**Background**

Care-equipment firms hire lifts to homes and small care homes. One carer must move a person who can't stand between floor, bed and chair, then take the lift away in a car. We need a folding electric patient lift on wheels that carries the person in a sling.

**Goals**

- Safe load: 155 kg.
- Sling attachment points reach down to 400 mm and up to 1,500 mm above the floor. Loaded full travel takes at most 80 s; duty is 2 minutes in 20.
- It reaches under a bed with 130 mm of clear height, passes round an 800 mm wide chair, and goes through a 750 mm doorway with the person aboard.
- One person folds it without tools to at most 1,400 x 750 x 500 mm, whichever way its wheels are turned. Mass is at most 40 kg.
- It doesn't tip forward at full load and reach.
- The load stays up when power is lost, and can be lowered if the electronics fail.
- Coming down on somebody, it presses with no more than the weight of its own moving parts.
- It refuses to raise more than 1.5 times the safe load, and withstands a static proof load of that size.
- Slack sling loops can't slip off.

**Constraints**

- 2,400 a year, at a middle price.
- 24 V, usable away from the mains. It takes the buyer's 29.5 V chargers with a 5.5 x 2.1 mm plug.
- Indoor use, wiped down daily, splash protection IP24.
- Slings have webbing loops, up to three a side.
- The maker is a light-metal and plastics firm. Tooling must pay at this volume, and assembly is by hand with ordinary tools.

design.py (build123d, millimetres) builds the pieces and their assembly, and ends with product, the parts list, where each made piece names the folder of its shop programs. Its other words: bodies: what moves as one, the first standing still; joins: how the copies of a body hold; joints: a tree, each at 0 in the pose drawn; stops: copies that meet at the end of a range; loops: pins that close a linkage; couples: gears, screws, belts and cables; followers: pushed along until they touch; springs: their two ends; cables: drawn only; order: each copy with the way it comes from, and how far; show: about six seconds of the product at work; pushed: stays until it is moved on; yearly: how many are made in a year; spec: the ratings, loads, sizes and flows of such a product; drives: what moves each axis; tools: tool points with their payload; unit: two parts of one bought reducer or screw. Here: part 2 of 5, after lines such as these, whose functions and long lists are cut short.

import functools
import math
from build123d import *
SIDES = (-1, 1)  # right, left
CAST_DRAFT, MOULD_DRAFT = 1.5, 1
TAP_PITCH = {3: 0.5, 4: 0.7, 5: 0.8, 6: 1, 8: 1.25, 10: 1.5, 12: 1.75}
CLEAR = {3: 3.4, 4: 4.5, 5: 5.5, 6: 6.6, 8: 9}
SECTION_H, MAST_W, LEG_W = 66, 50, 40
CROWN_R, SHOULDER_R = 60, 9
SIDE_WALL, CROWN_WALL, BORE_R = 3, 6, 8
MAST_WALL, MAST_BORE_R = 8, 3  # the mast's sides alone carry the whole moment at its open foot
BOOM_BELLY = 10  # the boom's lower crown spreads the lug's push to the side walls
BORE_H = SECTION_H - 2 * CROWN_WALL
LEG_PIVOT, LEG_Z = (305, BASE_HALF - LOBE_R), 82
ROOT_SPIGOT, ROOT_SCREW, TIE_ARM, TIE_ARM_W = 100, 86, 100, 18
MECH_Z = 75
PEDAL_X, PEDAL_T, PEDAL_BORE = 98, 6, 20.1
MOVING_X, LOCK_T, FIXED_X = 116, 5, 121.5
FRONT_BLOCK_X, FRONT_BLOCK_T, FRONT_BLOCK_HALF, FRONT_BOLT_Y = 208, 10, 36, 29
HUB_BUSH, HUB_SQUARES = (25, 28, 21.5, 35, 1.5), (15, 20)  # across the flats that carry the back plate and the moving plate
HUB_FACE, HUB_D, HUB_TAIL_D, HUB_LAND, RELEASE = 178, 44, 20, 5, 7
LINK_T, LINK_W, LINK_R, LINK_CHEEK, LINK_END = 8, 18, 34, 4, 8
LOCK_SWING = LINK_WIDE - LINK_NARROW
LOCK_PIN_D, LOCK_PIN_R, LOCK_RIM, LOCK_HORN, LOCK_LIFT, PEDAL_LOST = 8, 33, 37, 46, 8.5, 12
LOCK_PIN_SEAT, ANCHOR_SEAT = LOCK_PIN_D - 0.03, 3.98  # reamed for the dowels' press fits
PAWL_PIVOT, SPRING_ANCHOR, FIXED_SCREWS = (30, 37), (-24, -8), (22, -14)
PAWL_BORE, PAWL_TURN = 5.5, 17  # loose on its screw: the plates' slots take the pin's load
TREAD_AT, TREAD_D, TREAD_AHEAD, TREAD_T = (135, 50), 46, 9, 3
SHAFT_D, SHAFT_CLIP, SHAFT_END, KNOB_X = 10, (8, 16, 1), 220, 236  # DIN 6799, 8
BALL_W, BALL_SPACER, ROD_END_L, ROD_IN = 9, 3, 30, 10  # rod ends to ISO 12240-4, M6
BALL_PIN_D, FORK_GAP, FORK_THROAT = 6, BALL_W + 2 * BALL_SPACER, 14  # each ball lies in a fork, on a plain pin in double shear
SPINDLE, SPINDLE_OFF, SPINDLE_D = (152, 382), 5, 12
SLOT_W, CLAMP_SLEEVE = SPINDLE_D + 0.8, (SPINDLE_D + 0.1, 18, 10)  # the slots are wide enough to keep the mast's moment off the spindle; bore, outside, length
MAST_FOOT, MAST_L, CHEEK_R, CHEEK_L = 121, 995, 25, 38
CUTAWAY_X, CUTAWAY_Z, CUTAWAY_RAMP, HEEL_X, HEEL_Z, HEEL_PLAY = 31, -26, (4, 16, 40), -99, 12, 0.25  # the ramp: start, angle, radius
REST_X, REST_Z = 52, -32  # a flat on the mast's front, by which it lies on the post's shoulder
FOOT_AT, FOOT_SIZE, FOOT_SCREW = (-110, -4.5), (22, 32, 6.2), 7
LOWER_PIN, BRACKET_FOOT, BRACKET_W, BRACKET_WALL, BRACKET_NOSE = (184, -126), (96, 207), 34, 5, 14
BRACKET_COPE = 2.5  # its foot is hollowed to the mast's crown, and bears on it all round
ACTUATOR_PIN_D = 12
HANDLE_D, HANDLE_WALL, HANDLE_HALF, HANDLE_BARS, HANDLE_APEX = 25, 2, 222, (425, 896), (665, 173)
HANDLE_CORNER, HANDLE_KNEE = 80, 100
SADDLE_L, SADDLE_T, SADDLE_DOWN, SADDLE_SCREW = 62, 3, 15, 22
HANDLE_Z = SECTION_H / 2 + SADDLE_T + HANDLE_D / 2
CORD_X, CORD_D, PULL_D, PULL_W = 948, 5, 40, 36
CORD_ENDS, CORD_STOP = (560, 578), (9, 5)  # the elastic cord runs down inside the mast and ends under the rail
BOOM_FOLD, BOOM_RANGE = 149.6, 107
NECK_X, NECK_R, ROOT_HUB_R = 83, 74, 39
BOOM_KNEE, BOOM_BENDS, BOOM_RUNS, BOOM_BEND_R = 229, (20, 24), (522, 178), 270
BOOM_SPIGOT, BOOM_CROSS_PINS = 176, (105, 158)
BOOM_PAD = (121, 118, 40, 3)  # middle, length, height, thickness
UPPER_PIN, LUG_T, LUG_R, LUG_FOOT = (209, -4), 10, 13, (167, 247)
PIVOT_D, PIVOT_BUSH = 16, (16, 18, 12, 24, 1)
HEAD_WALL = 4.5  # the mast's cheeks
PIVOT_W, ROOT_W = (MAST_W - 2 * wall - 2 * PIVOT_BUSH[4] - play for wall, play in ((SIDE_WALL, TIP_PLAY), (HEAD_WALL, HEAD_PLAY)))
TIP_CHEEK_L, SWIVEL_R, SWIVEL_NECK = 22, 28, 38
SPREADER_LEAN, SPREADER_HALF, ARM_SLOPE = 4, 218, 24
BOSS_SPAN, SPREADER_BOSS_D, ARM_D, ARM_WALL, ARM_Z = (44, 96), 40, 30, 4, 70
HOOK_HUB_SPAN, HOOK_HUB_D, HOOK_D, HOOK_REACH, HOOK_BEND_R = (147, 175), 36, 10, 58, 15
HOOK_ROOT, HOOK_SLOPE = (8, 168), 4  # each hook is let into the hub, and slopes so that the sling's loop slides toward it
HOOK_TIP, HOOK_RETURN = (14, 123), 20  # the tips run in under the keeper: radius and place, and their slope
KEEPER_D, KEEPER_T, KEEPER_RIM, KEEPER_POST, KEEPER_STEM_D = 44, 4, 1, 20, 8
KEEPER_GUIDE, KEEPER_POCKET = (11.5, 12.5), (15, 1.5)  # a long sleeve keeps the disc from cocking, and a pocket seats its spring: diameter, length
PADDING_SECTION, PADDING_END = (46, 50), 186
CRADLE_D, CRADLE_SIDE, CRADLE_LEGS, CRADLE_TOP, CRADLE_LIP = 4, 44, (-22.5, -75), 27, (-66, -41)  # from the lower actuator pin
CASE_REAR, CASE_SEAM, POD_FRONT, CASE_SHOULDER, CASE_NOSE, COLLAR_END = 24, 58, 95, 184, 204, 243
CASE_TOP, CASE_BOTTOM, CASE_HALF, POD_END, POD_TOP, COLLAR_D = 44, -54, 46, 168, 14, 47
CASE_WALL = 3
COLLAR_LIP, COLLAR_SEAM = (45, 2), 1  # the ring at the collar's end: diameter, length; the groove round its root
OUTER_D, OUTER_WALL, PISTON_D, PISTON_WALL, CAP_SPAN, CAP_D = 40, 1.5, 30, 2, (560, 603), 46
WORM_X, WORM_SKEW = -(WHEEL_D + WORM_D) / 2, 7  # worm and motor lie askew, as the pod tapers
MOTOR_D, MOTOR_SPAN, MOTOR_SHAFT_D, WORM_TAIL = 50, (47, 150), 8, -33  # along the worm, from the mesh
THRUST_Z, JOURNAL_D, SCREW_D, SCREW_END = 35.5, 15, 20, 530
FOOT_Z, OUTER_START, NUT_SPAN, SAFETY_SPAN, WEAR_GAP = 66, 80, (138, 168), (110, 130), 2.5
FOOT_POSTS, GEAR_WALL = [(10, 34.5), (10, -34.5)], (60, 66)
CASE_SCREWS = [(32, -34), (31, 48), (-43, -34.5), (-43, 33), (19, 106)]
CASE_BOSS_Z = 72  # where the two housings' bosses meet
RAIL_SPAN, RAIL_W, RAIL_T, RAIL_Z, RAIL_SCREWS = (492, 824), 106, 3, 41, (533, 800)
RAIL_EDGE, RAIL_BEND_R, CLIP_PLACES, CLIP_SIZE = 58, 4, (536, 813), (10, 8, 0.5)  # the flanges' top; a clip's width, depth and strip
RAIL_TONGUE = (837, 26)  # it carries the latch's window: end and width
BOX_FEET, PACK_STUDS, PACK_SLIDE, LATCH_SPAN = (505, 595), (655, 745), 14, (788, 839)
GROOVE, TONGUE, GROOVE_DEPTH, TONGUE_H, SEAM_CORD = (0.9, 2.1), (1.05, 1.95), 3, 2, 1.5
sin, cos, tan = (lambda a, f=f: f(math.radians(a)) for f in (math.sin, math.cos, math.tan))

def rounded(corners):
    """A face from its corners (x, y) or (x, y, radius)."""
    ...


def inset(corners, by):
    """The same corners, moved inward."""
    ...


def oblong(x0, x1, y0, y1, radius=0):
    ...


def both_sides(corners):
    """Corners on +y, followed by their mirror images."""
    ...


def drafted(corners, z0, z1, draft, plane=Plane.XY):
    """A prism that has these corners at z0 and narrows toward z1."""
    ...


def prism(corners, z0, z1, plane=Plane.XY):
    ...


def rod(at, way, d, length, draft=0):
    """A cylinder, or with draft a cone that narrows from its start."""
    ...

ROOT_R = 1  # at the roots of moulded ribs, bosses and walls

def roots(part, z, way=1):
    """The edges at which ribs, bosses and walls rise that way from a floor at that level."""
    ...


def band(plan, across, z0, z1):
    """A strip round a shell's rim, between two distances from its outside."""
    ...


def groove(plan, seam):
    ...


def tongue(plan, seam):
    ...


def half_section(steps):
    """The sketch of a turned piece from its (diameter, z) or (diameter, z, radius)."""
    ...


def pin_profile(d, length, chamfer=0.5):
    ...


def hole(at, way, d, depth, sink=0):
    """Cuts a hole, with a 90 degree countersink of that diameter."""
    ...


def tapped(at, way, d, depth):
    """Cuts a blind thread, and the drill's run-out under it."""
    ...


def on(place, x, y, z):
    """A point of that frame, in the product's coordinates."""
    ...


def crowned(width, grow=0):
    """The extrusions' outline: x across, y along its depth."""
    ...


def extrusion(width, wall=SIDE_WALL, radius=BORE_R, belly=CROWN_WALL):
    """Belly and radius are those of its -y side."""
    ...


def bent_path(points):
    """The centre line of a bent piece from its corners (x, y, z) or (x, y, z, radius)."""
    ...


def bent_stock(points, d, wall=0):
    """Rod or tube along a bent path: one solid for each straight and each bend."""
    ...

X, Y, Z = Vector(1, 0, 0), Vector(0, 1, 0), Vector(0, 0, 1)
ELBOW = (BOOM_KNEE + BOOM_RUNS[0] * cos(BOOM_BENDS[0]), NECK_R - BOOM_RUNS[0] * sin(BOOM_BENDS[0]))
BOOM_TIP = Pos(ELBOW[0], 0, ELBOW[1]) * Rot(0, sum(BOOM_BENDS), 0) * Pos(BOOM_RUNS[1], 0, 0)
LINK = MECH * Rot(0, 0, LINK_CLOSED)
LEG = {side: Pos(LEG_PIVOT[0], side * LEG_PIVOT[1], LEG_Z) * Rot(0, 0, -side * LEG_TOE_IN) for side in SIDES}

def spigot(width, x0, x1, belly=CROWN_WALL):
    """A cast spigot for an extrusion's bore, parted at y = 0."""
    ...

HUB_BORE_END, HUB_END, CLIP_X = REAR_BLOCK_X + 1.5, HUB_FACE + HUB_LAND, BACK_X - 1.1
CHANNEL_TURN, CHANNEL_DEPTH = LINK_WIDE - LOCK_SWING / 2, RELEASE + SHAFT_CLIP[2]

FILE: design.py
def make_fixed_plate():
    """Its two slots are the legs' narrow and wide settings; a horn outside each stops the lifted pin over the slot."""
    with BuildPart() as plate:
        with BuildSketch():
            Circle(LOCK_RIM)
            for side in SIDES:
                add(Rot(0, 0, 90 + side * LOCK_SWING / 2) * rounded([(20, 0), (LOCK_HORN, 0), (LOCK_HORN, side * 13, 4), (20, side * 26)]))
            Circle(HUB_BUSH[0] / 2 + 0.5, mode=Mode.SUBTRACT)
            with PolarLocations(LOCK_PIN_R + 8, 2, 90 - LOCK_SWING / 2, 2 * LOCK_SWING):
                SlotCenterToCenter(16, LOCK_PIN_D + 0.6, mode=Mode.SUBTRACT)
        extrude(amount=LOCK_T)
        for side in SIDES:
            hole((side * FIXED_SCREWS[0], FIXED_SCREWS[1], 0), Z, CLEAR[6], LOCK_T + 1, 13.6)
    return plate.part


def keyed_plate(corners, flats, across):
    """A plate on one of the hub's squares, with a slot in which the lock pin swings about the pawl's screw."""
    arm = Vector(0, LOCK_PIN_R) - Vector(PAWL_PIVOT)
    with BuildSketch() as plate:
        add(rounded(corners))
        with BuildSketch(mode=Mode.SUBTRACT):
            Circle(across / 2 + 0.1)
            Rectangle(flats + 0.15, flats + 0.15, mode=Mode.INTERSECT)
        SlotArc(Edge.make_circle(arm.length, Plane(PAWL_PIVOT), *(math.degrees(math.atan2(arm.Y, arm.X)) + turn for turn in (-PAWL_TURN - 1.5, 1))), LOCK_PIN_D + 0.25, mode=Mode.SUBTRACT)
    return plate.sketch


def make_moving_plate():
    with BuildPart() as plate:
        extrude(keyed_plate([(-32, -19, 8), (20, -19, 10), (40, 30, 10), (40, 52, 8), (-12, 52, 6), (-32, 0, 10)], HUB_SQUARES[1], HUB_BUSH[0]), LOCK_T, dir=Z)
        hole((*PAWL_PIVOT, 0), Z, 4, LOCK_T + 1)
        hole((*SPRING_ANCHOR, 0), Z, ANCHOR_SEAT, LOCK_T + 1)
    return plate.part


def make_back_plate():
    """Carries the lock pin's other end, so that the pedal pushes it between two supports."""
    with BuildPart() as plate:
        extrude(keyed_plate([(-17, -16, 12), (17, -16, 12), (12, 52, 8), (-12, 52, 8)], HUB_SQUARES[0], HUB_TAIL_D), LOCK_T, dir=Z)
    return plate.part


def make_pawl():
    with BuildPart() as pawl:
        with BuildSketch():
            SlotCenterPoint((PAWL_PIVOT[0] / 2, (PAWL_PIVOT[1] + LOCK_PIN_R) / 2), PAWL_PIVOT, 18)
        extrude(amount=LOCK_T)
        hole((*PAWL_PIVOT, 0), Z, PAWL_BORE, LOCK_T + 1)
        hole((0, LOCK_PIN_R, 0), Z, LOCK_PIN_SEAT, LOCK_T + 1)
    return pawl.part


def make_pedal():
    """A rocker with a V-shaped window: it lifts the lock pin, and then carries it round."""
    lifted = LOCK_PIN_R + LOCK_LIFT
    track = [(0, LOCK_PIN_R), (lifted * sin(PEDAL_LOST), lifted * cos(PEDAL_LOST), 0), (lifted * sin(PEDAL_LOST), lifted * cos(PEDAL_LOST) + 1.5, 0)]
    window = [(x, y, LOCK_PIN_D / 2 + 0.1) for x, y, _ in inset([*track, *((-c[0], c[1]) for c in track[:0:-1])], -LOCK_PIN_D / 2 - 0.15)]
    ty, tz = TREAD_AT
    arm = [(22, -20, 30), (ty + 14, tz - 12, 4), (ty + 14, tz), (ty - 18, tz), (ty - 30, tz - 10, 10), (40, 16, 12), (22, 55, 12)]
    with BuildPart() as pedal:
        with BuildSketch():
            add(rounded([*arm, *((-c[0], *c[1:]) for c in reversed(arm))]))
            add(rounded(window), mode=Mode.SUBTRACT)
        extrude(amount=PEDAL_T)
        hole((0, 0, 0), Z, PEDAL_BORE, PEDAL_T + 1)
    return pedal.part


def make_tread_plate():
    with BuildPart() as plate:
        with BuildSketch():
            Circle(TREAD_D / 2)
        extrude(amount=TREAD_T)
    return plate.part


def make_tread():
    with BuildPart() as tread:
        revolve(half_section([(0, 0), (TREAD_D, 0), (TREAD_D - 0.6, 5, 2), (0, 5)]), Axis.Z)
        for k in range(-3, 4):
            add(prism([(5.2 * k - 0.4, 3.8), (5.2 * k + 0.4, 3.8), (5.2 * k + 1.6, 6), (5.2 * k - 1.6, 6)], -TREAD_D, TREAD_D, Plane.XZ), mode=Mode.SUBTRACT)
    return tread.part


LINK_DEEP, LINK_POCKET, LINK_PIN_SEAT, LINK_PIN_L = LINK_T + FORK_GAP + LINK_CHEEK, 15, BALL_PIN_D - 0.03, 26  # reamed for the dowels' press fits
LINK_SLOT = [(LINK_R + 20, LINK_T), (LINK_R - 21, LINK_T, 6), (LINK_R - 21, LINK_T + FORK_GAP, 6), (LINK_R + 20, LINK_T + FORK_GAP)]


def make_link():
    """A bar that is forked at both ends; its spring lies in a pocket between the forks."""
    with BuildPart() as link:
        Box(LINK_W, 2 * (LINK_R + LINK_END), LINK_DEEP, align=(Align.CENTER, Align.CENTER, Align.MIN))
        hole((0, 0, 0), Z, SHAFT_D, LINK_T + 1)
        hole((0, 0, LINK_DEEP), -Z, LINK_POCKET, LINK_DEEP - LINK_T)
        for side in SIDES:
            add(prism([(side * c[0], *c[1:]) for c in LINK_SLOT], -LINK_W, LINK_W, Plane.YZ), mode=Mode.SUBTRACT)
            hole((0, side * LINK_R, 0), Z, LINK_PIN_SEAT, LINK_DEEP + 1)
    return link.part


SHAFT_REAR, SHAFT_TAP, KNOB_STUD = HUB_BORE_END + CHANNEL_DEPTH + 2, 17, 30
SHAFT = [(s[0], SHAFT_REAR + s[1]) for s in pin_profile(SHAFT_D - 0.06, SHAFT_END - SHAFT_REAR, 0.8)]
SHAFT_GROOVE = (SHAFT_CLIP[0], HUB_FACE - SHAFT_CLIP[2] - 0.05, HUB_FACE)


def make_release_shaft():
    with BuildPart() as shaft:
        revolve(half_section(SHAFT), Axis.Z)
        revolve(half_section(oblong(SHAFT_GROOVE[0], 2 * SHAFT_D, *SHAFT_GROOVE[1:])), Axis.Z, mode=Mode.SUBTRACT)
        tapped((0, 0, SHAFT_END), -Z, 6, SHAFT_TAP)
    return shaft.part


def make_release_knob():
    with BuildPart() as knob:
        revolve(half_section([(0, -KNOB_STUD), (5, -KNOB_STUD), (6, 0.5 - KNOB_STUD), (6, 0), (18, 0), (18, 10, 2), (40, 12, 2), (40, 18, 3), (0, 20)]), Axis.Z)
    return knob.part


LINK_BALL = {side: on(LINK, 0, side * LINK_R, HUB_FACE + LINK_T + BALL_SPACER + BALL_W / 2) for side in SIDES}
LEG_BALL = {side: on(LEG[side], -TIE_ARM, 0, MECH_Z - LEG_Z) for side in SIDES}
TIE_WAY = {side: (LEG_BALL[side] - LINK_BALL[side]).normalized() for side in SIDES}
TIE_ROD_L = (LEG_BALL[1] - LINK_BALL[1]).length - 2 * (ROD_END_L - ROD_IN)
TIE_THREAD = 18
TIE_ROD = [(0, 0), (4.4, 0), (6, 0.8), (6, TIE_THREAD + 3), (8, TIE_THREAD + 4), (8, TIE_ROD_L - TIE_THREAD - 4),
           (6, TIE_ROD_L - TIE_THREAD - 3), (6, TIE_ROD_L - 0.8), (4.4, TIE_ROD_L), (0, TIE_ROD_L)]


def make_tie_rod():
    with BuildPart() as tie:
        revolve(half_section(TIE_ROD), Axis.Z)
    return tie.part


def make_rod_end():
    """The ball's bore runs along x, the shank along z."""
    with BuildPart() as body:
        add(rod((-3.375, 0, 0), X, 18, 6.75))
        add(rod((0, 0, 7.7), Z, 10, ROD_END_L - 7.7))
        with BuildSketch(Plane.XY.offset(ROD_END_L)):
            RegularPolygon(5.5, 6, major_radius=False)
        extrude(amount=-5)
        hole((0, 0, ROD_END_L), -Z, 6, 12)
        Sphere(6.38, mode=Mode.SUBTRACT)
    return body.part


def make_rod_end_ball():
    with BuildPart() as ball:
        Sphere(6.35)
        Box(13, 13, BALL_W, mode=Mode.INTERSECT)
        Cylinder(3, BALL_W, mode=Mode.SUBTRACT)
    return ball.part


PAWL_X, PAWL_SPRING_X = MOVING_X - LOCK_T - 0.5, 107.3
LINK_WASHER = (10.2, 14, 1)  # the link turns against it
LINK_SPRING_SEAT = HUB_FACE + LINK_T + LINK_WASHER[2]
LINK_SPRING = (11.6, 14, FRONT_BLOCK_X - LINK_SPRING_SEAT)


def make_link_spring():
    with BuildPart() as spring:
        revolve(half_section(oblong(*LINK_SPRING[:2], 0, LINK_SPRING[2])), Axis.Z)
    return spring.part


def make_pawl_spring():
    """A bought tension spring, hooked on the lock pin and the anchor pin."""
    pin, anchor = Vector(0, LOCK_PIN_R), Vector(SPRING_ANCHOR)
    way = (anchor - pin).normalized()
    with BuildPart() as spring:
        for at, d in ((pin, LOCK_PIN_D), (anchor, 4)):
            add(Pos(at) * Solid.make_torus(d / 2 + 0.42, 0.4))
        start, length = pin + way * (LOCK_PIN_D / 2 + 0.5), (anchor - pin).length - LOCK_PIN_D / 2 - 3
        add(rod(start, way, 6, length))
        add(rod(start + way, way, 4.4, length - 2), mode=Mode.SUBTRACT)
        add(rod(start + way * 2 - Z * 4, Z, 1, 8), mode=Mode.SUBTRACT)
    return spring.part


# ---------------------------------------------------------------- mast

FOOT_HOLES = [(FOOT_AT[0], FOOT_AT[1] + side * FOOT_SCREW) for side in SIDES]
SADDLE_HOLES = [x + side * SADDLE_SCREW for x in HANDLE_BARS for side in SIDES]
CUTTER_R, HEAD_SLOT = 8, (CHEEK_L + 4, 6)
MAST_SECTION = (MAST_W, MAST_WALL, MAST_BORE_R)
RAMP_END = CUTAWAY_RAMP[0] + (45 + CUTAWAY_Z) / tan(CUTAWAY_RAMP[1])
CUTAWAY = [(-MAST_FOOT - 12, CUTAWAY_Z), (CUTAWAY_RAMP[0], CUTAWAY_Z, CUTAWAY_RAMP[2]), (RAMP_END, -45), (-MAST_FOOT - 12, -45)]
POST_WAY = oblong(-MAST_FOOT - 24, CUTAWAY_X, MAST_WALL - MAST_W / 2, MAST_W / 2 - MAST_WALL, 7.5)  # milled to the bore's full width, so that the post swings through
MAST_REST = [(0, REST_Z), (REST_X, REST_Z, CUTTER_R), (REST_X, -45), (0, -45)]
HEEL_LEAD = 1.5  # the heel's corner is cut off, and finds its way down the collar's face
HEEL = [(HEEL_X, 45), (HEEL_X, HEEL_Z), (2 * HEEL_LEAD - MAST_FOOT, HEEL_Z), (-MAST_FOOT - 2 * HEEL_LEAD, HEEL_Z - 2 * HEEL_LEAD), (-MAST_FOOT - 2 * HEEL_LEAD, 45)]
EYELET_HOLE, EYELET_T, EYELET_DEEP = 8, 2.5, 20
EYELETS = [Pos(CORD_X + 4, 0, SECTION_H / 2 - CROWN_R) * Rot(side * 17, 0, 0) * Pos(0, 0, CROWN_R) for side in SIDES]
EYELETS += [Pos(x, 0, SECTION_H / 2) for x in CORD_ENDS]


def cheek_waste(length):
    """What is cut from a fork's end, seen from the side, to leave round cheeks about the origin."""
    return [(-length, 45), (-length, CHEEK_R, CUTTER_R), (CHEEK_R, CHEEK_R, CHEEK_R), (CHEEK_R, -CHEEK_R, CHEEK_R),
            (-length, -CHEEK_R, CUTTER_R), (-length, -45), (45, -45), (45, 45)]


def fork_slot(length, radius=0, wall=SIDE_WALL):
    return oblong(-length, 60, wall - MAST_W / 2, MAST_W / 2 - wall, radius)


def make_mast():
    head = Pos(MAST_L, 0, 0)
    with BuildPart() as mast:
        extrude(Plane.YZ.offset(-MAST_FOOT) * extrusion(*MAST_SECTION), MAST_FOOT + MAST_L + CHEEK_R + 1, dir=X)
        add([prism(cut, -MAST_W, MAST_W, Plane.XZ) for cut in (CUTAWAY, MAST_REST, HEEL)], mode=Mode.SUBTRACT)
        add(prism(POST_WAY, -SECTION_H, MAST_BORE_R - BORE_H / 2), mode=Mode.SUBTRACT)
        add(head * prism(cheek_waste(CHEEK_L), -MAST_W, MAST_W, Plane.XZ), mode=Mode.SUBTRACT)
        add(head * prism(fork_slot(*HEAD_SLOT, HEAD_WALL), -SECTION_H, SECTION_H), mode=Mode.SUBTRACT)
        for x, z, d in [(0, -SPINDLE_OFF, CLAMP_SLEEVE[1] + 0.1), (MAST_L, 0, PIVOT_D), *((*at, 5) for at in FOOT_HOLES)]:
            hole((x, -MAST_W / 2, z), Y, d, MAST_W + 1)
        for x in (*SADDLE_HOLES, *RAIL_SCREWS):
            hole((x, 0, SECTION_H / 2), -Z, 6, CROWN_WALL + 1)
        add([place * rod((0, 0, 2), -Z, EYELET_HOLE, EYELET_DEEP + 2) for place in EYELETS], mode=Mode.SUBTRACT)
    return mast.part


def make_foot_block():
    """Stands in front of the base's collar when the mast is lowered, so that it cannot tip."""
    long, wide, thick = FOOT_SIZE
    with BuildPart() as block:
        add(drafted(oblong(-long / 2, long / 2, -wide / 2, wide / 2, 6), 0, thick, MOULD_DRAFT))
        add(drafted(oblong(2.5 - long / 2, long / 2 - 2.5, 2.5 - wide / 2, wide / 2 - 2.5, 3.5), 0, thick - 3, MOULD_DRAFT), mode=Mode.SUBTRACT)
        for side in SIDES:
            add(rod((0, side * FOOT_SCREW, 0), Z, 9.6, thick - 2, -MOULD_DRAFT))
            add(rod((0, side * FOOT_SCREW, 0), Z, CLEAR[5] + 0.2, thick, MOULD_DRAFT), mode=Mode.SUBTRACT)
    return block.part


SPINDLE_L, SPINDLE_TAP, PIVOT_L, PIVOT_TAP = MAST_W, 18, MAST_W + 0.2, 16


def make_spindle():
    with BuildPart() as spindle:
        revolve(half_section(pin_profile(SPINDLE_D, SPINDLE_L)), Axis.Z)
        hole((0, 0, 0), Z, 8 - TAP_PITCH[8], SPINDLE_L + 1)
        hole((0, 0, 0), Z, 8, SPINDLE_TAP)
        hole((0, 0, SPINDLE_L), -Z, 8, SPINDLE_TAP)
    return spindle.part


def make_clamp_sleeve():
    """Passes through the mast's wall, so that the knob pinches the post and not the mast.."""
    bore, outside, length = CLAMP_SLEEVE
    with BuildPart() as sleeve:
        revolve(half_section(pin_profile(outside - 0.04, length)), Axis.Z)
        hole((0, 0, 0), Z, bore, length + 1)
    return sleeve.part


def make_mast_knob():
    with BuildPart() as knob:
        revolve(half_section([(0, -15), (7, -15), (8, -14.5), (8, 0), (21, 0), (22, 12, 2), (40, 14, 2), (40, 26, 4), (24, 28), (23, 27), (0, 27.5)]), Axis.Z)
        with PolarLocations(25.5, 8):
            Cylinder(7, 60, mode=Mode.SUBTRACT)
    return knob.part


def make_pivot_pin():
    with BuildPart() as pin:
        revolve(half_section(pin_profile(PIVOT_D - 0.04, PIVOT_L)), Axis.Z)
        hole((0, 0, 0), Z, 6 - TAP_PITCH[6], PIVOT_L + 1)
        hole((0, 0, 0), Z, 6, PIVOT_TAP)
        hole((0, 0, PIVOT_L), -Z, 6, PIVOT_TAP)
    return pin.part


PIVOT_CAP_T = 3.8
PIVOT_CAP = [(0, 0), (26, 0), (26, 1.2), (21, PIVOT_CAP_T), (0, PIVOT_CAP_T)]


def make_pivot_cap():
    with BuildPart() as cap:
        revolve(half_section(PIVOT_CAP), Axis.Z)
        hole((0, 0, PIVOT_CAP_T), -Z, CLEAR[6], PIVOT_CAP_T + 1, 13.5)
    return cap.part


# Mast, boom and their welded bracket and lug are aged after welding, as are the bent legs and handle; the castings are heat treated to T6
# The bracket is a length of channel; its web slopes from the mast to the nose
BRACKET_ROOT = Vector(BRACKET_FOOT[0], BRACKET_COPE - SECTION_H / 2)
BRACKET_REACH = Vector(LOWER_PIN) - BRACKET_ROOT
BRACKET_SLOPE = math.degrees(math.atan2(-BRACKET_REACH.Y, BRACKET_REACH.X) + math.asin(BRACKET_NOSE / BRACKET_REACH.length))
BRACKET = Pos(BRACKET_ROOT.X, 0, BRACKET_ROOT.Y) * Rot(0, BRACKET_SLOPE, 0)
BRACKET_EYE = math.sqrt(BRACKET_REACH.length**2 - BRACKET_NOSE**2)
BRACKET_BASE = BRACKET_FOOT[1] - BRACKET_FOOT[0]
BRACKET_PEAK = (BRACKET_BASE * cos(BRACKET_SLOPE), BRACKET_BASE * sin(BRACKET_SLOPE))
BRACKET_EDGE = math.degrees(math.atan2(BRACKET_PEAK[1] - BRACKET_NOSE, BRACKET_EYE - BRACKET_PEAK[0])
                            - math.asin(BRACKET_NOSE / math.hypot(BRACKET_PEAK[1] - BRACKET_NOSE, BRACKET_EYE - BRACKET_PEAK[0])))
BRACKET_VIEW = [(0, 0), (BRACKET_PEAK[0] + BRACKET_PEAK[1] / tan(BRACKET_EDGE), 0, BRACKET_NOSE), BRACKET_PEAK]
BRACKET_WEB_END, BRACKET_H = BRACKET_EYE - 24, math.floor(BRACKET_PEAK[1])

def make_actuator_bracket():
    inner = BRACKET_W / 2 - BRACKET_WALL
    with BuildPart() as bracket:
        add(prism(BRACKET_VIEW, -BRACKET_W / 2, BRACKET_W / 2, Plane.XZ))
        split(bisect_by=Plane.XY.offset(BRACKET_H), keep=Keep.BOTTOM)
        add(prism(oblong(-inner, inner, BRACKET_WALL, BRACKET_BASE), -1, 2 * BRACKET_BASE, Plane.YZ), mode=Mode.SUBTRACT)
        add(prism(oblong(BRACKET_WEB_END, 2 * BRACKET_BASE, -inner, inner, 6), -1, BRACKET_WALL + 1), mode=Mode.SUBTRACT)
        add(BRACKET.inverse() * rod((0, 0, CROWN_R - SECTION_H / 2), X, 2 * CROWN_R, 2 * BRACKET_FOOT[1]), mode=Mode.SUBTRACT)
        hole((BRACKET_EYE, -BRACKET_W / 2, BRACKET_NOSE), Y, ACTUATOR_PIN_D, BRACKET_W + 1)
    return bracket.part


def clevis_profile(grip):
    """A headed pin of the actuator; an E-clip lies just beyond the grip."""
    d = ACTUATOR_PIN_D - 0.06
    return [(0, -3), (16, -3), (18, -2), (18, 0), (d, 0), (d, grip + 3.2), (d - 1.6, grip + 4), (0, grip + 4)]


CRADLE_Y = BRACKET_W / 2 + CRADLE_D / 2 + 0.3
ROD_EYE_W = 26
LOWER_GRIP, UPPER_GRIP, PIN_GROOVE = 2 * CRADLE_Y + CRADLE_D + 0.4, ROD_EYE_W + 0.3, (9, 1.15)  # DIN 6799, 9


def make_lower_pin():
    with BuildPart() as pin:
        revolve(half_section(clevis_profile(LOWER_GRIP)), Axis.Z)
        revolve(half_section(oblong(PIN_GROOVE[0], 20, LOWER_GRIP, LOWER_GRIP + PIN_GROOVE[1])), Axis.Z, mode=Mode.SUBTRACT)
    return pin.part


PIN_NUT, PIN_THREAD, PIN_RELIEF, PIN_FLATS = (10, 16, 11.4), 14, (7.7, 2.5), 15  # ISO 7040, M10; the nut seats on the pin's shoulder
UPPER_PIN_STEPS = [*clevis_profile(UPPER_GRIP)[:5], (ACTUATOR_PIN_D - 0.06, UPPER_GRIP), (PIN_NUT[0], UPPER_GRIP), (PIN_NUT[0], UPPER_GRIP + PIN_THREAD - 1),
                   (PIN_NUT[0] - 2, UPPER_GRIP + PIN_THREAD), (0, UPPER_GRIP + PIN_THREAD)]


def make_upper_pin():
    with BuildPart() as pin:
        revolve(half_section(UPPER_PIN_STEPS), Axis.Z)
        revolve(half_section(oblong(PIN_RELIEF[0], 20, UPPER_GRIP, UPPER_GRIP + PIN_RELIEF[1])), Axis.Z, mode=Mode.SUBTRACT)
        add([prism(oblong(side * PIN_FLATS / 2, side * 12, -12, 12), -3, 0) for side in SIDES], mode=Mode.SUBTRACT)
    return pin.part


EYE_R = ACTUATOR_PIN_D / 2 + CRADLE_D / 2 + 0.3
CRADLE_EYE = [(-EYE_R, -1), (-EYE_R, EYE_R, EYE_R), (EYE_R, EYE_R, EYE_R), (EYE_R, -EYE_R, EYE_R), (CRADLE_LEGS[0], -EYE_R, 6)]
CRADLE_ARCH = [(CRADLE_LEGS[0], -EYE_R, 6), *((x, CRADLE_TOP, 6) for x in CRADLE_LEGS), (CRADLE_LEGS[1], CRADLE_LIP[1] + 1, 4),
               (*CRADLE_LIP, 4), (CRADLE_LIP[0], CRADLE_LIP[1] - 8.5, 4), (CRADLE_LEGS[1] - 4, CRADLE_LIP[1] - 12, 6)]
CRADLE_HALF = [(x, y, *rest) for y, corners in ((CRADLE_Y, CRADLE_EYE), (CRADLE_SIDE, CRADLE_ARCH)) for x, *rest in corners]
CRADLE_PATH = [*CRADLE_HALF, *((p[0], -p[1], *p[2:]) for p in reversed(CRADLE_HALF))]


def make_cradle():
    """A wire clip that swings on the lower actuator pin and snaps round the stowed spreader; the folded boom hangs in its lip, and draws it shut."""
    with BuildPart() as cradle:
        add(bent_stock(CRADLE_PATH, CRADLE_D))
    return cradle.part


HANDLE_SIDE = [(HANDLE_BARS[0], HANDLE_HALF, HANDLE_Z, HANDLE_CORNER), (HANDLE_APEX[0], HANDLE_HALF, HANDLE_APEX[1], HANDLE_KNEE),
               (HANDLE_BARS[1], HANDLE_HALF, HANDLE_Z, HANDLE_CORNER)]
HANDLE_PATH = [(HANDLE_BARS[0], 0.5, HANDLE_Z), *HANDLE_SIDE, *((p[0], -p[1], *p[2:]) for p in reversed(HANDLE_SIDE)), (HANDLE_BARS[0], -0.5, HANDLE_Z)]


def make_handle():
    with BuildPart() as handle:
        add(bent_stock(HANDLE_PATH, HANDLE_D, HANDLE_WALL))
    return handle.part


@functools.cache
def saddle_section():
    with BuildSketch() as section:
        add(crowned(MAST_W, SADDLE_T))
        add(crowned(MAST_W + 0.4), mode=Mode.SUBTRACT)
        add(rounded(oblong(-MAST_W, MAST_W, SADDLE_DOWN, SECTION_H)), mode=Mode.INTERSECT)
    return section.sketch.face()


def make_saddle():
    with BuildPart() as saddle:
        extrude(Plane.YZ.offset(-SADDLE_L / 2) * saddle_section(), SADDLE_L, dir=X)
        for side in SIDES:
            hole((side * SADDLE_SCREW, 0, SECTION_H / 2 + SADDLE_T), -Z, CLEAR[6], SADDLE_T + 1)
    return saddle.part


LATCH_WINDOW, LATCH_Y, LATCH_W = (824, 832.4), -13, 14
LATCH_PLAY, PACK_SINK = 0.4, 0.5  # as drawn; pushed home, the battery sinks on by its keyholes' room, and the barb drops in 1.1 clear


def rail_openings():
    """Keyholes, screw holes and the latch's window. The battery's studs stop at the ends of their keyholes, before the contacts butt.."""
    with BuildSketch() as openings:
        with Locations(*[(x, 0) for x in RAIL_SCREWS]):
            Circle(CLEAR[6] / 2)
        for x in PACK_STUDS:
            with Locations((x + (PACK_SLIDE - PACK_SINK) / 2, 0)):
                SlotCenterToCenter(PACK_SLIDE + PACK_SINK, 5.4)
            with Locations((x + PACK_SLIDE, 0)):
                Circle(5)
        add(rounded(oblong(*LATCH_WINDOW, LATCH_Y - LATCH_W / 2 - 1, LATCH_Y + LATCH_W / 2 + 1, 1)))
    return openings.sketch


TONGUE_PLAN = oblong(RAIL_SPAN[1] - 10, RAIL_TONGUE[0], LATCH_Y - RAIL_TONGUE[1] / 2, LATCH_Y + RAIL_TONGUE[1] / 2, 4)


def make_rail():
    """A folded channel, in which control box and battery lie."""
    half, high = RAIL_W / 2, RAIL_EDGE - RAIL_Z
    side = [(half, 0, RAIL_BEND_R + RAIL_T), (half, high), (half - RAIL_T, high), (half - RAIL_T, RAIL_T, RAIL_BEND_R)]
    with BuildPart() as rail:
        add(prism([*side, *((-c[0], *c[1:]) for c in reversed(side))], *RAIL_SPAN, Plane.YZ))
        add(prism(TONGUE_PLAN, 0, RAIL_T))
        extrude(rail_openings(), RAIL_T, dir=Z, mode=Mode.SUBTRACT)
        for x in BOX_FEET:
            hole((x, 0, 0), Z, 3, RAIL_T + 1)
    return rail.part


def make_rail_clip():
    """An edge clip on the rail's flange, whose edge is z = 0; its inner leg takes up the side play of box and battery."""
    (wide, deep, strip), half = CLIP_SIZE, RAIL_T / 2
    with BuildPart() as clip:
        add(prism([(-half - strip, strip - deep), (half + strip, strip - deep), (half + strip, strip, strip), (-half - strip, strip, strip)], -wide / 2, wide / 2, Plane.YZ))
        add(prism(oblong(-half, half, -deep, 0), -wide, wide, Plane.YZ), mode=Mode.SUBTRACT)
    return clip.part


PULL_BORE = CORD_D + 1


def make_cord_pull():
    """The bobbin on the elastic cord that goes round the front castors."""
    half = [(PULL_BORE, 0), (12, 0), (12, PULL_W / 2 - 4, 2), (PULL_D, PULL_W / 2 - 3, 1), (PULL_D, PULL_W / 2, 1.5), (PULL_BORE + 0.6, PULL_W / 2)]
    with BuildPart() as pull:
        revolve(half_section([half[0], *((s[0], -s[1], *s[2:]) for s in half[:1:-1]), *half[2:]]), Axis.Z)
    return pull.part


def make_eyelet():
    with BuildPart() as eyelet:
        revolve(half_section([(CORD_D + 0.6, -7), (EYELET_HOLE, -7), (EYELET_HOLE, 0), (13, 0), (13, EYELET_T, 1.5), (CORD_D + 0.6, EYELET_T, 1)]), Axis.Z)
    return eyelet.part


# ---------------------------------------------------------------- boom

def boom_path(extra=0):
    return [(NECK_X, 0, NECK_R), (BOOM_KNEE, 0, NECK_R, BOOM_BEND_R), (ELBOW[0], 0, ELBOW[1], BOOM_BEND_R), tuple(on(BOOM_TIP, CHEEK_R + extra, 0, 0))]


CROSS_PIN_D, TIP_SLOT, BOOM_SECTION = 8, 38, (MAST_W, SIDE_WALL, BORE_R, BOOM_BELLY)


def make_boom():
    with BuildPart() as boom:
        sweep(Plane((NECK_X, 0, NECK_R), x_dir=Y, z_dir=X) * extrusion(*BOOM_SECTION), bent_path(boom_path(1)))
        add(BOOM_TIP * prism(cheek_waste(TIP_CHEEK_L), -MAST_W, MAST_W, Plane.XZ), mode=Mode.SUBTRACT)
        add(BOOM_TIP * prism(fork_slot(TIP_SLOT), -SECTION_H, SECTION_H), mode=Mode.SUBTRACT)
        hole(on(BOOM_TIP, 0, -MAST_W / 2, 0), Y, PIVOT_D, MAST_W + 1)
        for x in BOOM_CROSS_PINS:
            hole((x, -MAST_W / 2, NECK_R), Y, CROSS_PIN_D, MAST_W + 1)
    return boom.part


ROOT_HUB_W, ROOT_FACE_D = ROOT_W - 1.6, 28


@functools.cache
def boom_root_core():
    """The sand core that hollows hub, neck and spigot."""
    section = Plane((NECK_X, 0, NECK_R), x_dir=Y, z_dir=X) * rounded(oblong(-14.5, 14.5, BOOM_BELLY - 25.5, 19.5, 9))
    with BuildPart() as core:
        extrude(section, BOOM_SPIGOT - NECK_X + 20, dir=X)
        revolve(section, Axis((NECK_X, 0, 0), -Y), 76)
        add(Rot(90, 0, 0) * Solid.revolve(half_section([(0, -36), (13, -36), (15, -10), (60, -10, 7), (60, 10, 7), (15, 10), (13, 36), (0, 36)]), 360, Axis.Z))
    return core.part


@functools.cache
def boom_root_casting(stock=0):
    """A hub between the mast's cheeks, a curved neck, and a spigot that is bonded into the boom with epoxy; the cross pins only retain it."""
    back, front = 180 - BOOM_FOLD, 180 - BOOM_FOLD + BOOM_RANGE  # the mast's direction at the boom's two ends, below x
    apex = (CHEEK_R + 1.2) / sin(BOOM_RANGE / 2)
    tip = (apex * cos(180 - (back + front) / 2), apex * sin(180 - (back + front) / 2))
    recess = [(*tip, CHEEK_R + 1.2), (tip[0] + 150 * cos(back), tip[1] - 150 * sin(back)), (tip[0] + 150 * cos(front), tip[1] - 150 * sin(front))]
    half = ROOT_HUB_W / 2
    with BuildPart() as root:
        revolve(Plane((NECK_X, 0, NECK_R), x_dir=Y, z_dir=X) * crowned(MAST_W), Axis((NECK_X, 0, 0), -Y), 92)
        for side in SIDES:
            add(drafted(recess, side * half, side * MAST_W, -8, Plane.XZ), mode=Mode.SUBTRACT)
            add(prism([(NECK_X, 0), (NECK_X - 0.4, side * 30), (NECK_X + 1, side * 30), (NECK_X + 1, 0)], 0, 2 * NECK_R), mode=Mode.SUBTRACT)
        add(Rot(90, 0, 0) * Solid.revolve(half_section([(0, -half), (2 * ROOT_HUB_R - 1.4, -half, 8),
                                                        (2 * ROOT_HUB_R, 0), (2 * ROOT_HUB_R - 1.4, half, 8), (0, half)]), 360, Axis.Z))
        add([rod((0, side * (half - 1), 0), Y * side, ROOT_FACE_D, 1.8 + stock, 10) for side in SIDES])
        add(Pos(0, 0, NECK_R) * spigot(MAST_W, NECK_X - 6, BOOM_SPIGOT + 3, BOOM_BELLY))
        add(boom_root_core(), mode=Mode.SUBTRACT)
    return root.part


def make_boom_root():
    with BuildPart() as root:
        add(boom_root_casting())
        split(bisect_by=Plane.YZ.offset(BOOM_SPIGOT), keep=Keep.BOTTOM)
        hole((0, -ROOT_W / 2, 0), Y, PIVOT_BUSH[1], ROOT_W + 1)
        for x in BOOM_CROSS_PINS:
            hole((x, -MAST_W / 2, NECK_R), Y, CROSS_PIN_D, MAST_W)
    return root.part


def make_boom_pad():
    """Covers the cross pins, and keeps the closed legs off the boom's paint."""
    _, long, high, thick = BOOM_PAD
    with BuildPart() as pad:
        add(drafted(oblong(-long / 2, long / 2, -high / 2, high / 2, high / 2 - 2), 0, thick, 3))
        fillet(pad.edges().group_by(Axis.Z)[-1], 2)
    return pad.part


BOOM_UNDER = NECK_R - SECTION_H / 2


def boom_side():
    """The boom over the lug, seen from the side."""
    knee = BOOM_KNEE - SECTION_H / 2 * tan(BOOM_BENDS[0] / 2)
    return rounded([(0, BOOM_UNDER), (knee, BOOM_UNDER, BOOM_BEND_R - SECTION_H / 2), (knee + 99, BOOM_UNDER - 99 * tan(BOOM_BENDS[0])), (knee + 99, 99), (0, 99)])


def make_lug():
    with BuildPart() as lug:
        with BuildSketch():
            with BuildLine():
                CenterArc(UPPER_PIN, LUG_R, 0, 360)
                Line((LUG_FOOT[0], BOOM_UNDER + 1), (LUG_FOOT[1], BOOM_UNDER - 3))
            make_hull()
            add(boom_side(), mode=Mode.SUBTRACT)
        extrude(amount=LUG_T)
        hole((*UPPER_PIN, 0), Z, ACTUATOR_PIN_D + 2, LUG_T + 1)
    return lug.part


# ---------------------------------------------------------------- spreader

STEM_D, STEM_BUSH = 25, HUB_BUSH  # bears the whole load on one side's hooks
STEM_SEAT, STEM_END = BOSS_SPAN[0] - STEM_BUSH[4] - 0.3, PIVOT_BUSH[1] / 2 + 0.5  # the socket's mouth leaves the spreader its end play
STEM_M, STEM_PITCH, STEM_THREAD = 18, 1.5, 22  # the tip is threaded up to there; beyond it a plain shank lies in a reamed bore
STEM_FLOOR, STEM_SHANK = STEM_THREAD - STEM_PITCH, STEM_THREAD + STEM_PITCH  # where the hub's bore ends, and the shank starts
STEM_PIN_Z, STEM_PIN = 33, (4, 32)  # locks the thread, on the stem's neutral axis; drilled through both when the end play is set
STEM_HEAD, STEM_KEY = BOSS_SPAN[1] + STEM_BUSH[4], 24  # the head has two flats for a spanner
STEM = [(0, STEM_END), (STEM_M - 2, STEM_END), (STEM_M, STEM_END + 1), (STEM_M, STEM_SHANK), (STEM_D - 0.04, STEM_SHANK + 1), (STEM_D - 0.04, STEM_HEAD, 1),
        (STEM_BUSH[3], STEM_HEAD), (STEM_BUSH[3], STEM_HEAD + 4), (STEM_BUSH[3] - 2, STEM_HEAD + 5), (0, STEM_HEAD + 5)]


@functools.cache
def swivel_section(stock=0):
    with BuildSketch() as section:
        Circle(SWIVEL_R)
        Rectangle(SWIVEL_NECK + 2 * stock, STEM_SEAT + stock, align=(Align.CENTER, Align.MIN))
    return section.sketch.face()


def make_swivel_hub():
    """A length of keyhole section, whose neck is milled round: the stem is screwed deep into it."""
    middle = PIVOT_W / 2
    with BuildPart() as hub:
        extrude(swivel_section(0.5), PIVOT_W, dir=Z)
        add(prism(oblong(-SWIVEL_R, SWIVEL_R, SWIVEL_R, 2 * STEM_SEAT), -1, PIVOT_W + 1), mode=Mode.SUBTRACT)
        add(rod((0, SWIVEL_R, middle), Y, SWIVEL_NECK, STEM_SEAT - SWIVEL_R))
        hole((0, 0, 0), Z, PIVOT_BUSH[1], PIVOT_W + 1)
        hole((0, STEM_SEAT, middle), -Y, STEM_D, STEM_SEAT - STEM_FLOOR, STEM_D + 1)
        hole((0, STEM_SEAT, middle), -Y, STEM_M, STEM_SEAT - STEM_PITCH)  # tapped through into the pivot's bore
        hole((-SWIVEL_NECK / 2, STEM_PIN_Z, middle), X, STEM_PIN[0], SWIVEL_NECK + 1)
    return hub.part


def make_swivel_stem():
    with BuildPart() as stem:
        revolve(half_section(STEM), Axis.Z)
        add([prism(oblong(side * STEM_KEY / 2, side * STEM_KEY, -STEM_KEY, STEM_KEY), STEM_HEAD + 2, STEM_HEAD + 5) for side in SIDES], mode=Mode.SUBTRACT)
        hole((-STEM_D / 2, 0, STEM_PIN_Z), X, STEM_PIN[0], STEM_D + 1)
    return stem.part


def make_spreader_boss():
    with BuildPart() as boss:
        revolve(half_section(pin_profile(SPREADER_BOSS_D, BOSS_SPAN[1] - BOSS_SPAN[0], 1)), Axis.Z)
        hole((0, 0, 0), Z, STEM_BUSH[1], BOSS_SPAN[1])
    return boss.part


ARM = Pos(0, 0, ARM_Z) * Rot(ARM_SLOPE, 0, 0)  # its y runs along the arm
ARM_ENDS, ARM_NOTCHES = (13.5, SPREADER_HALF - 8), ((0, SPREADER_BOSS_D), (SPREADER_HALF, HOOK_HUB_D))


def make_spreader_arm():
    """A tube along y, notched for the boss and the hook hub."""
    with BuildPart() as arm:
        add(rod((0, 0, 0), Y, ARM_D, 2 * SPREADER_HALF))
        add(rod((0, 0, 0), Y, ARM_D - 2 * ARM_WALL, 2 * SPREADER_HALF), mode=Mode.SUBTRACT)
        add(ARM.inverse() * prism(oblong(-ARM_D, ARM_D, *ARM_ENDS), 0, SPREADER_HALF), mode=Mode.INTERSECT)
        add([ARM.inverse() * rod((0, y, 0), Z, d, SPREADER_HALF) for y, d in ARM_NOTCHES], mode=Mode.SUBTRACT)
    return arm.part


HOOK_HUB_L, HOOK_TURNS, KEEPER_TAP = HOOK_HUB_SPAN[1] - HOOK_HUB_SPAN[0], (0, 90, 180), 13
HOOK_SOCKETS = [Rot(0, 0, turn) * Pos(HOOK_ROOT[0], 0, HOOK_ROOT[1] - HOOK_HUB_SPAN[0]) * Rot(0, HOOK_SLOPE, 0) for turn in HOOK_TURNS]


def make_hook_hub():
    with BuildPart() as hub:
        revolve(half_section(pin_profile(HOOK_HUB_D, HOOK_HUB_L, 1.5)), Axis.Z)
        hole((0, 0, 0), Z, *KEEPER_POCKET)
        tapped((0, 0, KEEPER_POCKET[1]), Z, 6, KEEPER_TAP)
        add([place * rod((0, 0, 0), X, HOOK_D + 0.1, HOOK_HUB_D / 2) for place in HOOK_SOCKETS], mode=Mode.SUBTRACT)
    return hub.part


KEEPER_SEAT = HOOK_HUB_SPAN[0] + KEEPER_POCKET[1]
KEEPER_Z, HOOK_KNEE = KEEPER_SEAT - KEEPER_POST, HOOK_ROOT[1] - (HOOK_REACH - HOOK_ROOT[0]) * tan(HOOK_SLOPE)
# The keeper lies over the three tips; it goes in sideways between two hooks, after welding and coating
HOOK_PATH = [(HOOK_ROOT[0], 0, HOOK_ROOT[1]), (HOOK_REACH, 0, HOOK_KNEE, HOOK_BEND_R),
             (HOOK_REACH, 0, HOOK_TIP[1] + (HOOK_REACH - HOOK_TIP[0]) * tan(HOOK_RETURN), HOOK_BEND_R), (HOOK_TIP[0], 0, HOOK_TIP[1])]


def make_hook():
    with BuildPart() as hook:
        add(bent_stock(HOOK_PATH, HOOK_D))
    return hook.part


def make_keeper():
    """A sprung disc that shuts the three hooks; its cone follows their tips."""
    cone = KEEPER_T - KEEPER_RIM
    with BuildPart() as keeper:
        revolve(half_section([(KEEPER_STEM_D + 0.15, KEEPER_T), (KEEPER_STEM_D + 0.21, 0), (KEEPER_D - 2 * cone / tan(HOOK_RETURN), 0), (KEEPER_D, cone),
                              (KEEPER_D, KEEPER_T), (KEEPER_GUIDE[0] + 0.2, KEEPER_T), KEEPER_GUIDE, (KEEPER_STEM_D + 0.33, KEEPER_GUIDE[1])]), Axis.Z)
    return keeper.part


KEEPER_SPRING = (12.2, 14, KEEPER_POST - KEEPER_T)


def make_keeper_spring():
    with BuildPart() as spring:
        revolve(half_section(oblong(*KEEPER_SPRING[:2], 0, KEEPER_SPRING[2])), Axis.Z)
    return spring.part


PADDING_LOW = BOSS_SPAN[0] - 1


def padding_form(under=0):
    deep, high = PADDING_SECTION
    rise = high / 2 / cos(ARM_SLOPE)
    end = ARM_Z + PADDING_END * tan(ARM_SLOPE)
    half = [(24, PADDING_LOW, 6), (60, ARM_Z + 60 * tan(ARM_SLOPE) - rise, 60), (PADDING_END, end - rise, 16),
            (PADDING_END, end + rise - 4, 16), (30, ARM_Z + 30 * tan(ARM_SLOPE) + rise + 2, 60)]
    return inset([*half, *((-c[0], *c[1:]) for c in reversed(half))], under)


def padding_channels():
    return [*(Rot(0, 0, turn) * ARM * rod((0, 0, 0), Y, ARM_D + 0.1, 2 * SPREADER_HALF) for turn in (0, 180)), rod((0, 0, 0), Z, SPREADER_BOSS_D + 0.1, SPREADER_HALF)]


def make_padding():
    """One of two like foam shells, glued round the bar."""
    with BuildPart() as padding:
        add(drafted(padding_form(), 0, PADDING_SECTION[0] / 2, 2, Plane.YZ))
        fillet(padding.edges().group_by(Axis.X)[-1], 5.2)
        add(padding_channels(), mode=Mode.SUBTRACT)
    return padding.part


# ---------------------------------------------------------------- actuator

WORM_Z = CASE_SEAM
SKEW = Rot(0, 0, -WORM_SKEW)  # the frame of worm and motor: their axis runs along y, at WORM_X
EYE_W, EYE_NECK, EYE_HEAD_D, EYE_FLATS = BRACKET_W - 2 * BRACKET_WALL - 0.6, 30, 46, 34
EYE_SHOULDER = CASE_REAR + CASE_WALL
THRUST = (15, 28, 9)  # 51102
THRUST_SEAT = THRUST[1] + 0.5
RADIAL = (15, 32, 9)  # 6002
WORM_BEARING = (10, 26, 12)  # 3000, two rows of angular contact
BRAKE_D, BRAKE_WASHER, BRAKE_PILOT, CUP_FLOOR = 34, (10, 20, 1.5), (9.9, 4), 3.5
BRAKE_WIRE, BRAKE_COILS, BRAKE_LEAD = 1.2, 15, 0.8
BRAKE_FACE, WHEEL_START = THRUST_Z - CUP_FLOOR, THRUST_Z + THRUST[2]
EYE_TOP, BRAKE_SEAT, BRAKE_SPLIT, WHEEL_PIN_Z = BRAKE_FACE - 0.5, BRAKE_FACE - BRAKE_WASHER[2], BRAKE_FACE + 10, WHEEL_START + 4
CASE_SCREW_D, CASE_PILOT, CASE_FLOOR = 3.5, 2.8, CASE_REAR + CASE_WALL - 1
SADDLES = [(MOTOR_SPAN[0] + 14, MOTOR_D), (MOTOR_SPAN[1] - 36, MOTOR_D), (MOTOR_SPAN[1] + 1.6, MOTOR_D - 12)]  # y, seat; the last is the motor's end stop
TAIL_SADDLE = (WORM_TAIL + WORM_BEARING[2] / 2, WORM_BEARING[1])
COLLAR_SEAL, COLLAR_SEAT = 1.5, (OUTER_D + 2.4, 2.2)  # an O-ring round the outer tube, and its counterbore
GEAR_OPEN, FOOT_LIP = -16, 2  # the wall round the wheel is open toward the worm
LEAD_HOLE = (9, 128)
RELIEF_HOLE, RELIEF_FLATS, RELIEF_PANEL, RELIEF_HEAD, RELIEF_HEAD_T, RELIEF_L, RELIEF_CORD = 11.1, 10, 2.4, 14.1, 6, 15, 6  # strain relief bushing 11.1 x 10

CASE_PLAN = [(CASE_TOP, -CASE_HALF, 9), (CASE_TOP, CASE_HALF + 6, 16), (POD_TOP, POD_END, 9), (CASE_BOTTOM - 1, POD_END, 9), (CASE_BOTTOM - 1, -CASE_HALF, 9)]
TOWER_PLAN = both_sides([(CASE_TOP - 1, 20, 6), (34, 37, 6), (17, CASE_HALF - 1, 6), (-28, CASE_HALF - 1, 6), (CASE_BOTTOM + 7, 26, 6)])


def dome(corners, z0, z1, edge, draft=MOULD_DRAFT):
    """A drafted body whose far edge is rounded."""
    with BuildPart() as body:
        add(drafted(corners, z0, z1, draft))
        fillet(body.edges().group_by(Axis.Z)[-1 if z1 > z0 else 0], edge)
    return body.part


def rear_housing_form(under=0):
    return dome(inset(CASE_PLAN, under), CASE_SEAM + bool(under), CASE_REAR + under, 6 - under, 1.5)


@functools.cache
def front_housing_form(under=0):
    lip = COLLAR_END - COLLAR_LIP[1]
    nose = [(0, CASE_SHOULDER - 12), (76 - 2 * under, CASE_SHOULDER - 12), (74 - 2 * under, CASE_SHOULDER + 6 - under, 12 - under), (COLLAR_D + 5 - 2 * under, CASE_NOSE - under),
            (COLLAR_D + 1.4 - 2 * under, CASE_NOSE - under), (COLLAR_D - 2 * under, lip - under), (0, lip - under)]
    with BuildPart() as form:
        add(dome(inset(CASE_PLAN, under), CASE_SEAM - bool(under), POD_FRONT - under, 6 - under, 1.5))
        add(dome(inset(TOWER_PLAN, under + 0.4), POD_FRONT - 14, CASE_SHOULDER - under, 5 - under))
        revolve(half_section(nose), Axis.Z)
    return form.part


def saddle_ribs(way, reach, saddles):
    """Half seats for the motor and the worm's bearing, on one side of the seam.."""
    ribs = []
    for y, seat in saddles:
        rib = drafted(oblong(CASE_BOTTOM - 24, WORM_X + seat / 2 + 2.5, y - 1, y + 1), CASE_SEAM, CASE_SEAM + way * reach, -0.5)
        ribs.append(SKEW * (rib - rod((WORM_X, y - 9, WORM_Z), Y, seat, 18)))
    return ribs


def thrust_cradle():
    """Two ribs carry the worm's bearing, and buttress the wall that takes its thrust.."""
    r, wide = WORM_BEARING[1] / 2, WORM_BEARING[2]
    with BuildPart() as cradle:
        add(drafted(oblong(WORM_X - r, WORM_X + r, WORM_TAIL - 4, WORM_TAIL), WORM_Z + 9, CASE_FLOOR, -0.5))
        add([drafted(oblong(WORM_X + side * 10.5 - 1.2, WORM_X + side * 10.5 + 1.2, -CASE_HALF - 3, WORM_TAIL + wide), WORM_Z, CASE_FLOOR, -0.5) for side in SIDES])
        add(rod((WORM_X, WORM_TAIL, WORM_Z), Y, 2 * r, wide + 1), mode=Mode.SUBTRACT)
        add(prism(oblong(WORM_X - 2 * r, WORM_X + 2 * r, WORM_TAIL, WORM_TAIL + wide + 1), WORM_Z - 4, WORM_Z + r), mode=Mode.SUBTRACT)
        notch = [(-8.2, -8.4, 8), (8.2, -8.4, 8), (8.6, r), (-8.6, r)]  # clears the inner ring
        add(Pos(WORM_X, WORM_TAIL, WORM_Z) * prism(notch, -1, 6, Plane.XZ), mode=Mode.SUBTRACT)
    return SKEW * cradle.part


def gear_side():
    """What lies clear of the worm."""
    return drafted(oblong(GEAR_OPEN, CASE_TOP, -CASE_HALF, CASE_HALF), FOOT_Z + 1, CASE_REAR, -0.6)


def gear_wall():
    """A wall round the wheel carries the tube foot, and a pocket inside it keys the rear eye by its flats.."""
    head = lambda grow: oblong(-EYE_HEAD_D, EYE_HEAD_D, -EYE_FLATS / 2 - grow, EYE_FLATS / 2 + grow)
    with BuildPart() as wall:
        add(rod((0, 0, FOOT_Z), -Z, GEAR_WALL[1] - 1.2, FOOT_Z - CASE_FLOOR, -0.5))
        add(rod((0, 0, FOOT_Z), -Z, GEAR_WALL[0], FOOT_Z - CASE_FLOOR, 0.5), mode=Mode.SUBTRACT)
        add(gear_side(), mode=Mode.INTERSECT)
        add(rod((0, 0, EYE_TOP), -Z, EYE_HEAD_D + 5, EYE_TOP - CASE_FLOOR, -1) & drafted(head(2.6), EYE_TOP, CASE_FLOOR, -1))
        add([drafted(oblong(x - 1.1, x + 1.1, -28.4, 28.4), EYE_TOP, CASE_FLOOR, -1) for x in (-12, 12)])
        add(rod((0, 0, CASE_FLOOR), Z, EYE_HEAD_D + 0.2, 20, -0.5) & drafted(head(0.1), CASE_FLOOR, EYE_TOP + 1, -0.5), mode=Mode.SUBTRACT)
    return wall.part


def rear_housing_openings():
    """What the outer half of the mould forms: the eye's hole, the lead's hole and the screws' wells."""
    eye = prism(oblong(-EYE_NECK, EYE_NECK, -EYE_W / 2 - 0.15, EYE_W / 2 + 0.15), CASE_REAR - 1, EYE_SHOULDER + 0.5) & rod((0, 0, CASE_REAR - 1), Z, EYE_NECK + 0.3, 9)
    wells = [rod((x, y, CASE_REAR - 1), Z, 8.2, CASE_BOSS_Z - CASE_REAR - 2.5, 0.6) + rod((x, y, CASE_REAR), Z, 3.9, CASE_BOSS_Z - CASE_REAR) for x, y in CASE_SCREWS]
    wells += [rod((x, y, CASE_REAR - 1), Z, 4.4, FOOT_Z - CASE_REAR - 17, 0.6) for x, y in FOOT_POSTS]
    lead = rod((0, 0, -1), Z, RELIEF_HOLE, CASE_WALL + 1.5) & prism(oblong(-RELIEF_HOLE, RELIEF_HOLE, -RELIEF_FLATS / 2, RELIEF_FLATS / 2), -1, CASE_WALL + 1)
    return [eye, Pos(*LEAD_HOLE, CASE_REAR) * (lead + rod((0, 0, -1), Z, RELIEF_HEAD + 0.5, 1 + CASE_WALL - RELIEF_PANEL)), *wells]


def make_rear_housing():
    """The play round the rear eye is its drain: it lies lowest when the lift stands."""
    with BuildPart() as room:
        add(rear_housing_form(CASE_WALL))
        add(saddle_ribs(-1, CASE_SEAM - CASE_FLOOR, SADDLES), mode=Mode.SUBTRACT)
    with BuildPart() as housing:
        add(rear_housing_form())
        add(room.part, mode=Mode.SUBTRACT)
        add([thrust_cradle() & (rear_housing_form(CASE_WALL / 2) + rod((0, 0, CASE_SEAM), Z, 4 * CASE_HALF, CASE_SEAM)), gear_wall()])
        add([*(rod((x, y, CASE_BOSS_Z), -Z, 11, CASE_BOSS_Z - CASE_FLOOR, -0.6) for x, y in CASE_SCREWS),
             *(rod((x, y, FOOT_Z), -Z, 7.2, FOOT_Z - CASE_FLOOR, -0.6) for x, y in FOOT_POSTS)])
        add([rod((x, y, FOOT_Z), -Z, CASE_PILOT + 0.1, 15, 0.5) for x, y in FOOT_POSTS], mode=Mode.SUBTRACT)
        add([*rear_housing_openings(), groove(CASE_PLAN, CASE_SEAM)], mode=Mode.SUBTRACT)
        fillet([e for e in roots(housing.part, EYE_SHOULDER) if abs((e @ 0.5).Y) > EYE_FLATS / 2 + 1 or abs((e @ 0.5).X) > EYE_HEAD_D / 2 + 1], ROOT_R)
    return housing.part

def make_strain_relief():
    """Its two halves bend and grip the lead, and snap behind the wall; its head lies on z = 0."""
    tail, under = RELIEF_L - RELIEF_HEAD_T, -RELIEF_PANEL - 0.1
    with BuildPart() as bushing:
        revolve(half_section([(RELIEF_CORD, -tail), (RELIEF_HOLE - 1.8, -tail), (RELIEF_HOLE + 1, under),
                              (RELIEF_HOLE - 0.2, under), (RELIEF_HOLE - 0.2, 0), (RELIEF_CORD, 0)]), Axis.Z)
        Box(2 * RELIEF_HOLE, RELIEF_FLATS - 0.2, 2 * RELIEF_L, mode=Mode.INTERSECT)
        revolve(half_section([(RELIEF_CORD, 0), (RELIEF_HEAD, 0), (RELIEF_HEAD, RELIEF_HEAD_T, 0.8), (RELIEF_CORD, RELIEF_HEAD_T)]), Axis.Z)
        Box(2 * RELIEF_HEAD, RELIEF_FLATS + 2.4, 2 * RELIEF_L, mode=Mode.INTERSECT)
        add(prism(oblong(-RELIEF_HOLE, RELIEF_HOLE, -0.15, 0.15), -tail, 0), mode=Mode.SUBTRACT)
    return bushing.part


def front_housing_openings():
    return [rod((0, 0, COLLAR_END + 1), -Z, OUTER_D + 0.3, CASE_WALL + COLLAR_LIP[1] + 1.5) + rod((0, 0, COLLAR_END + 1), -Z, COLLAR_SEAT[0], COLLAR_SEAT[1] + 1)]


def make_front_housing():
    with BuildPart() as room:
        add(front_housing_form(CASE_WALL))
        inside = [rod((x, y, CASE_BOSS_Z), Z, 7.2, CASE_SHOULDER - CASE_BOSS_Z, -0.6) for x, y in CASE_SCREWS]
        add([*inside, *saddle_ribs(1, CASE_NOSE - CASE_SEAM, [TAIL_SADDLE, *SADDLES[:2]])], mode=Mode.SUBTRACT)
    with BuildPart() as housing:
        add(front_housing_form())
        add(room.part, mode=Mode.SUBTRACT)
        fillet([*roots(housing.part, POD_FRONT), *roots(housing.part, CASE_SHOULDER)], ROOT_R)
        fillet([e for e in roots(housing.part, POD_FRONT - CASE_WALL, -1) if (e @ 0.5).Y > 0], ROOT_R)
        add([tongue(CASE_PLAN, CASE_SEAM), rod((0, 0, COLLAR_END), -Z, *COLLAR_LIP)])
        revolve(half_section(oblong(COLLAR_D + 1.4, COLLAR_D + 1.4 + 2 * COLLAR_SEAM, CASE_NOSE - COLLAR_SEAM, CASE_NOSE + 1)), Axis.Z, mode=Mode.SUBTRACT)
        add([*front_housing_openings(), *(rod((x, y, CASE_BOSS_Z), Z, CASE_PILOT + 0.1, POD_FRONT - CASE_BOSS_Z - CASE_WALL, 0.5) for x, y in CASE_SCREWS)], mode=Mode.SUBTRACT)
    return housing.part


def make_seam_cord(plan, seam, gaps=()):
    """Drawn at its free height, in its groove; it is cut where a socket's collar crosses the seam."""
    with BuildPart() as cord:
        add(band(plan, GROOVE, seam - GROOVE_DEPTH, seam - GROOVE_DEPTH + SEAM_CORD))
        for gap in gaps:
            add(gap, mode=Mode.SUBTRACT)
    return cord.part


def make_o_ring(bore, cord):
    with BuildPart() as ring:
        Torus((bore + cord) / 2, cord / 2)
    return ring.part
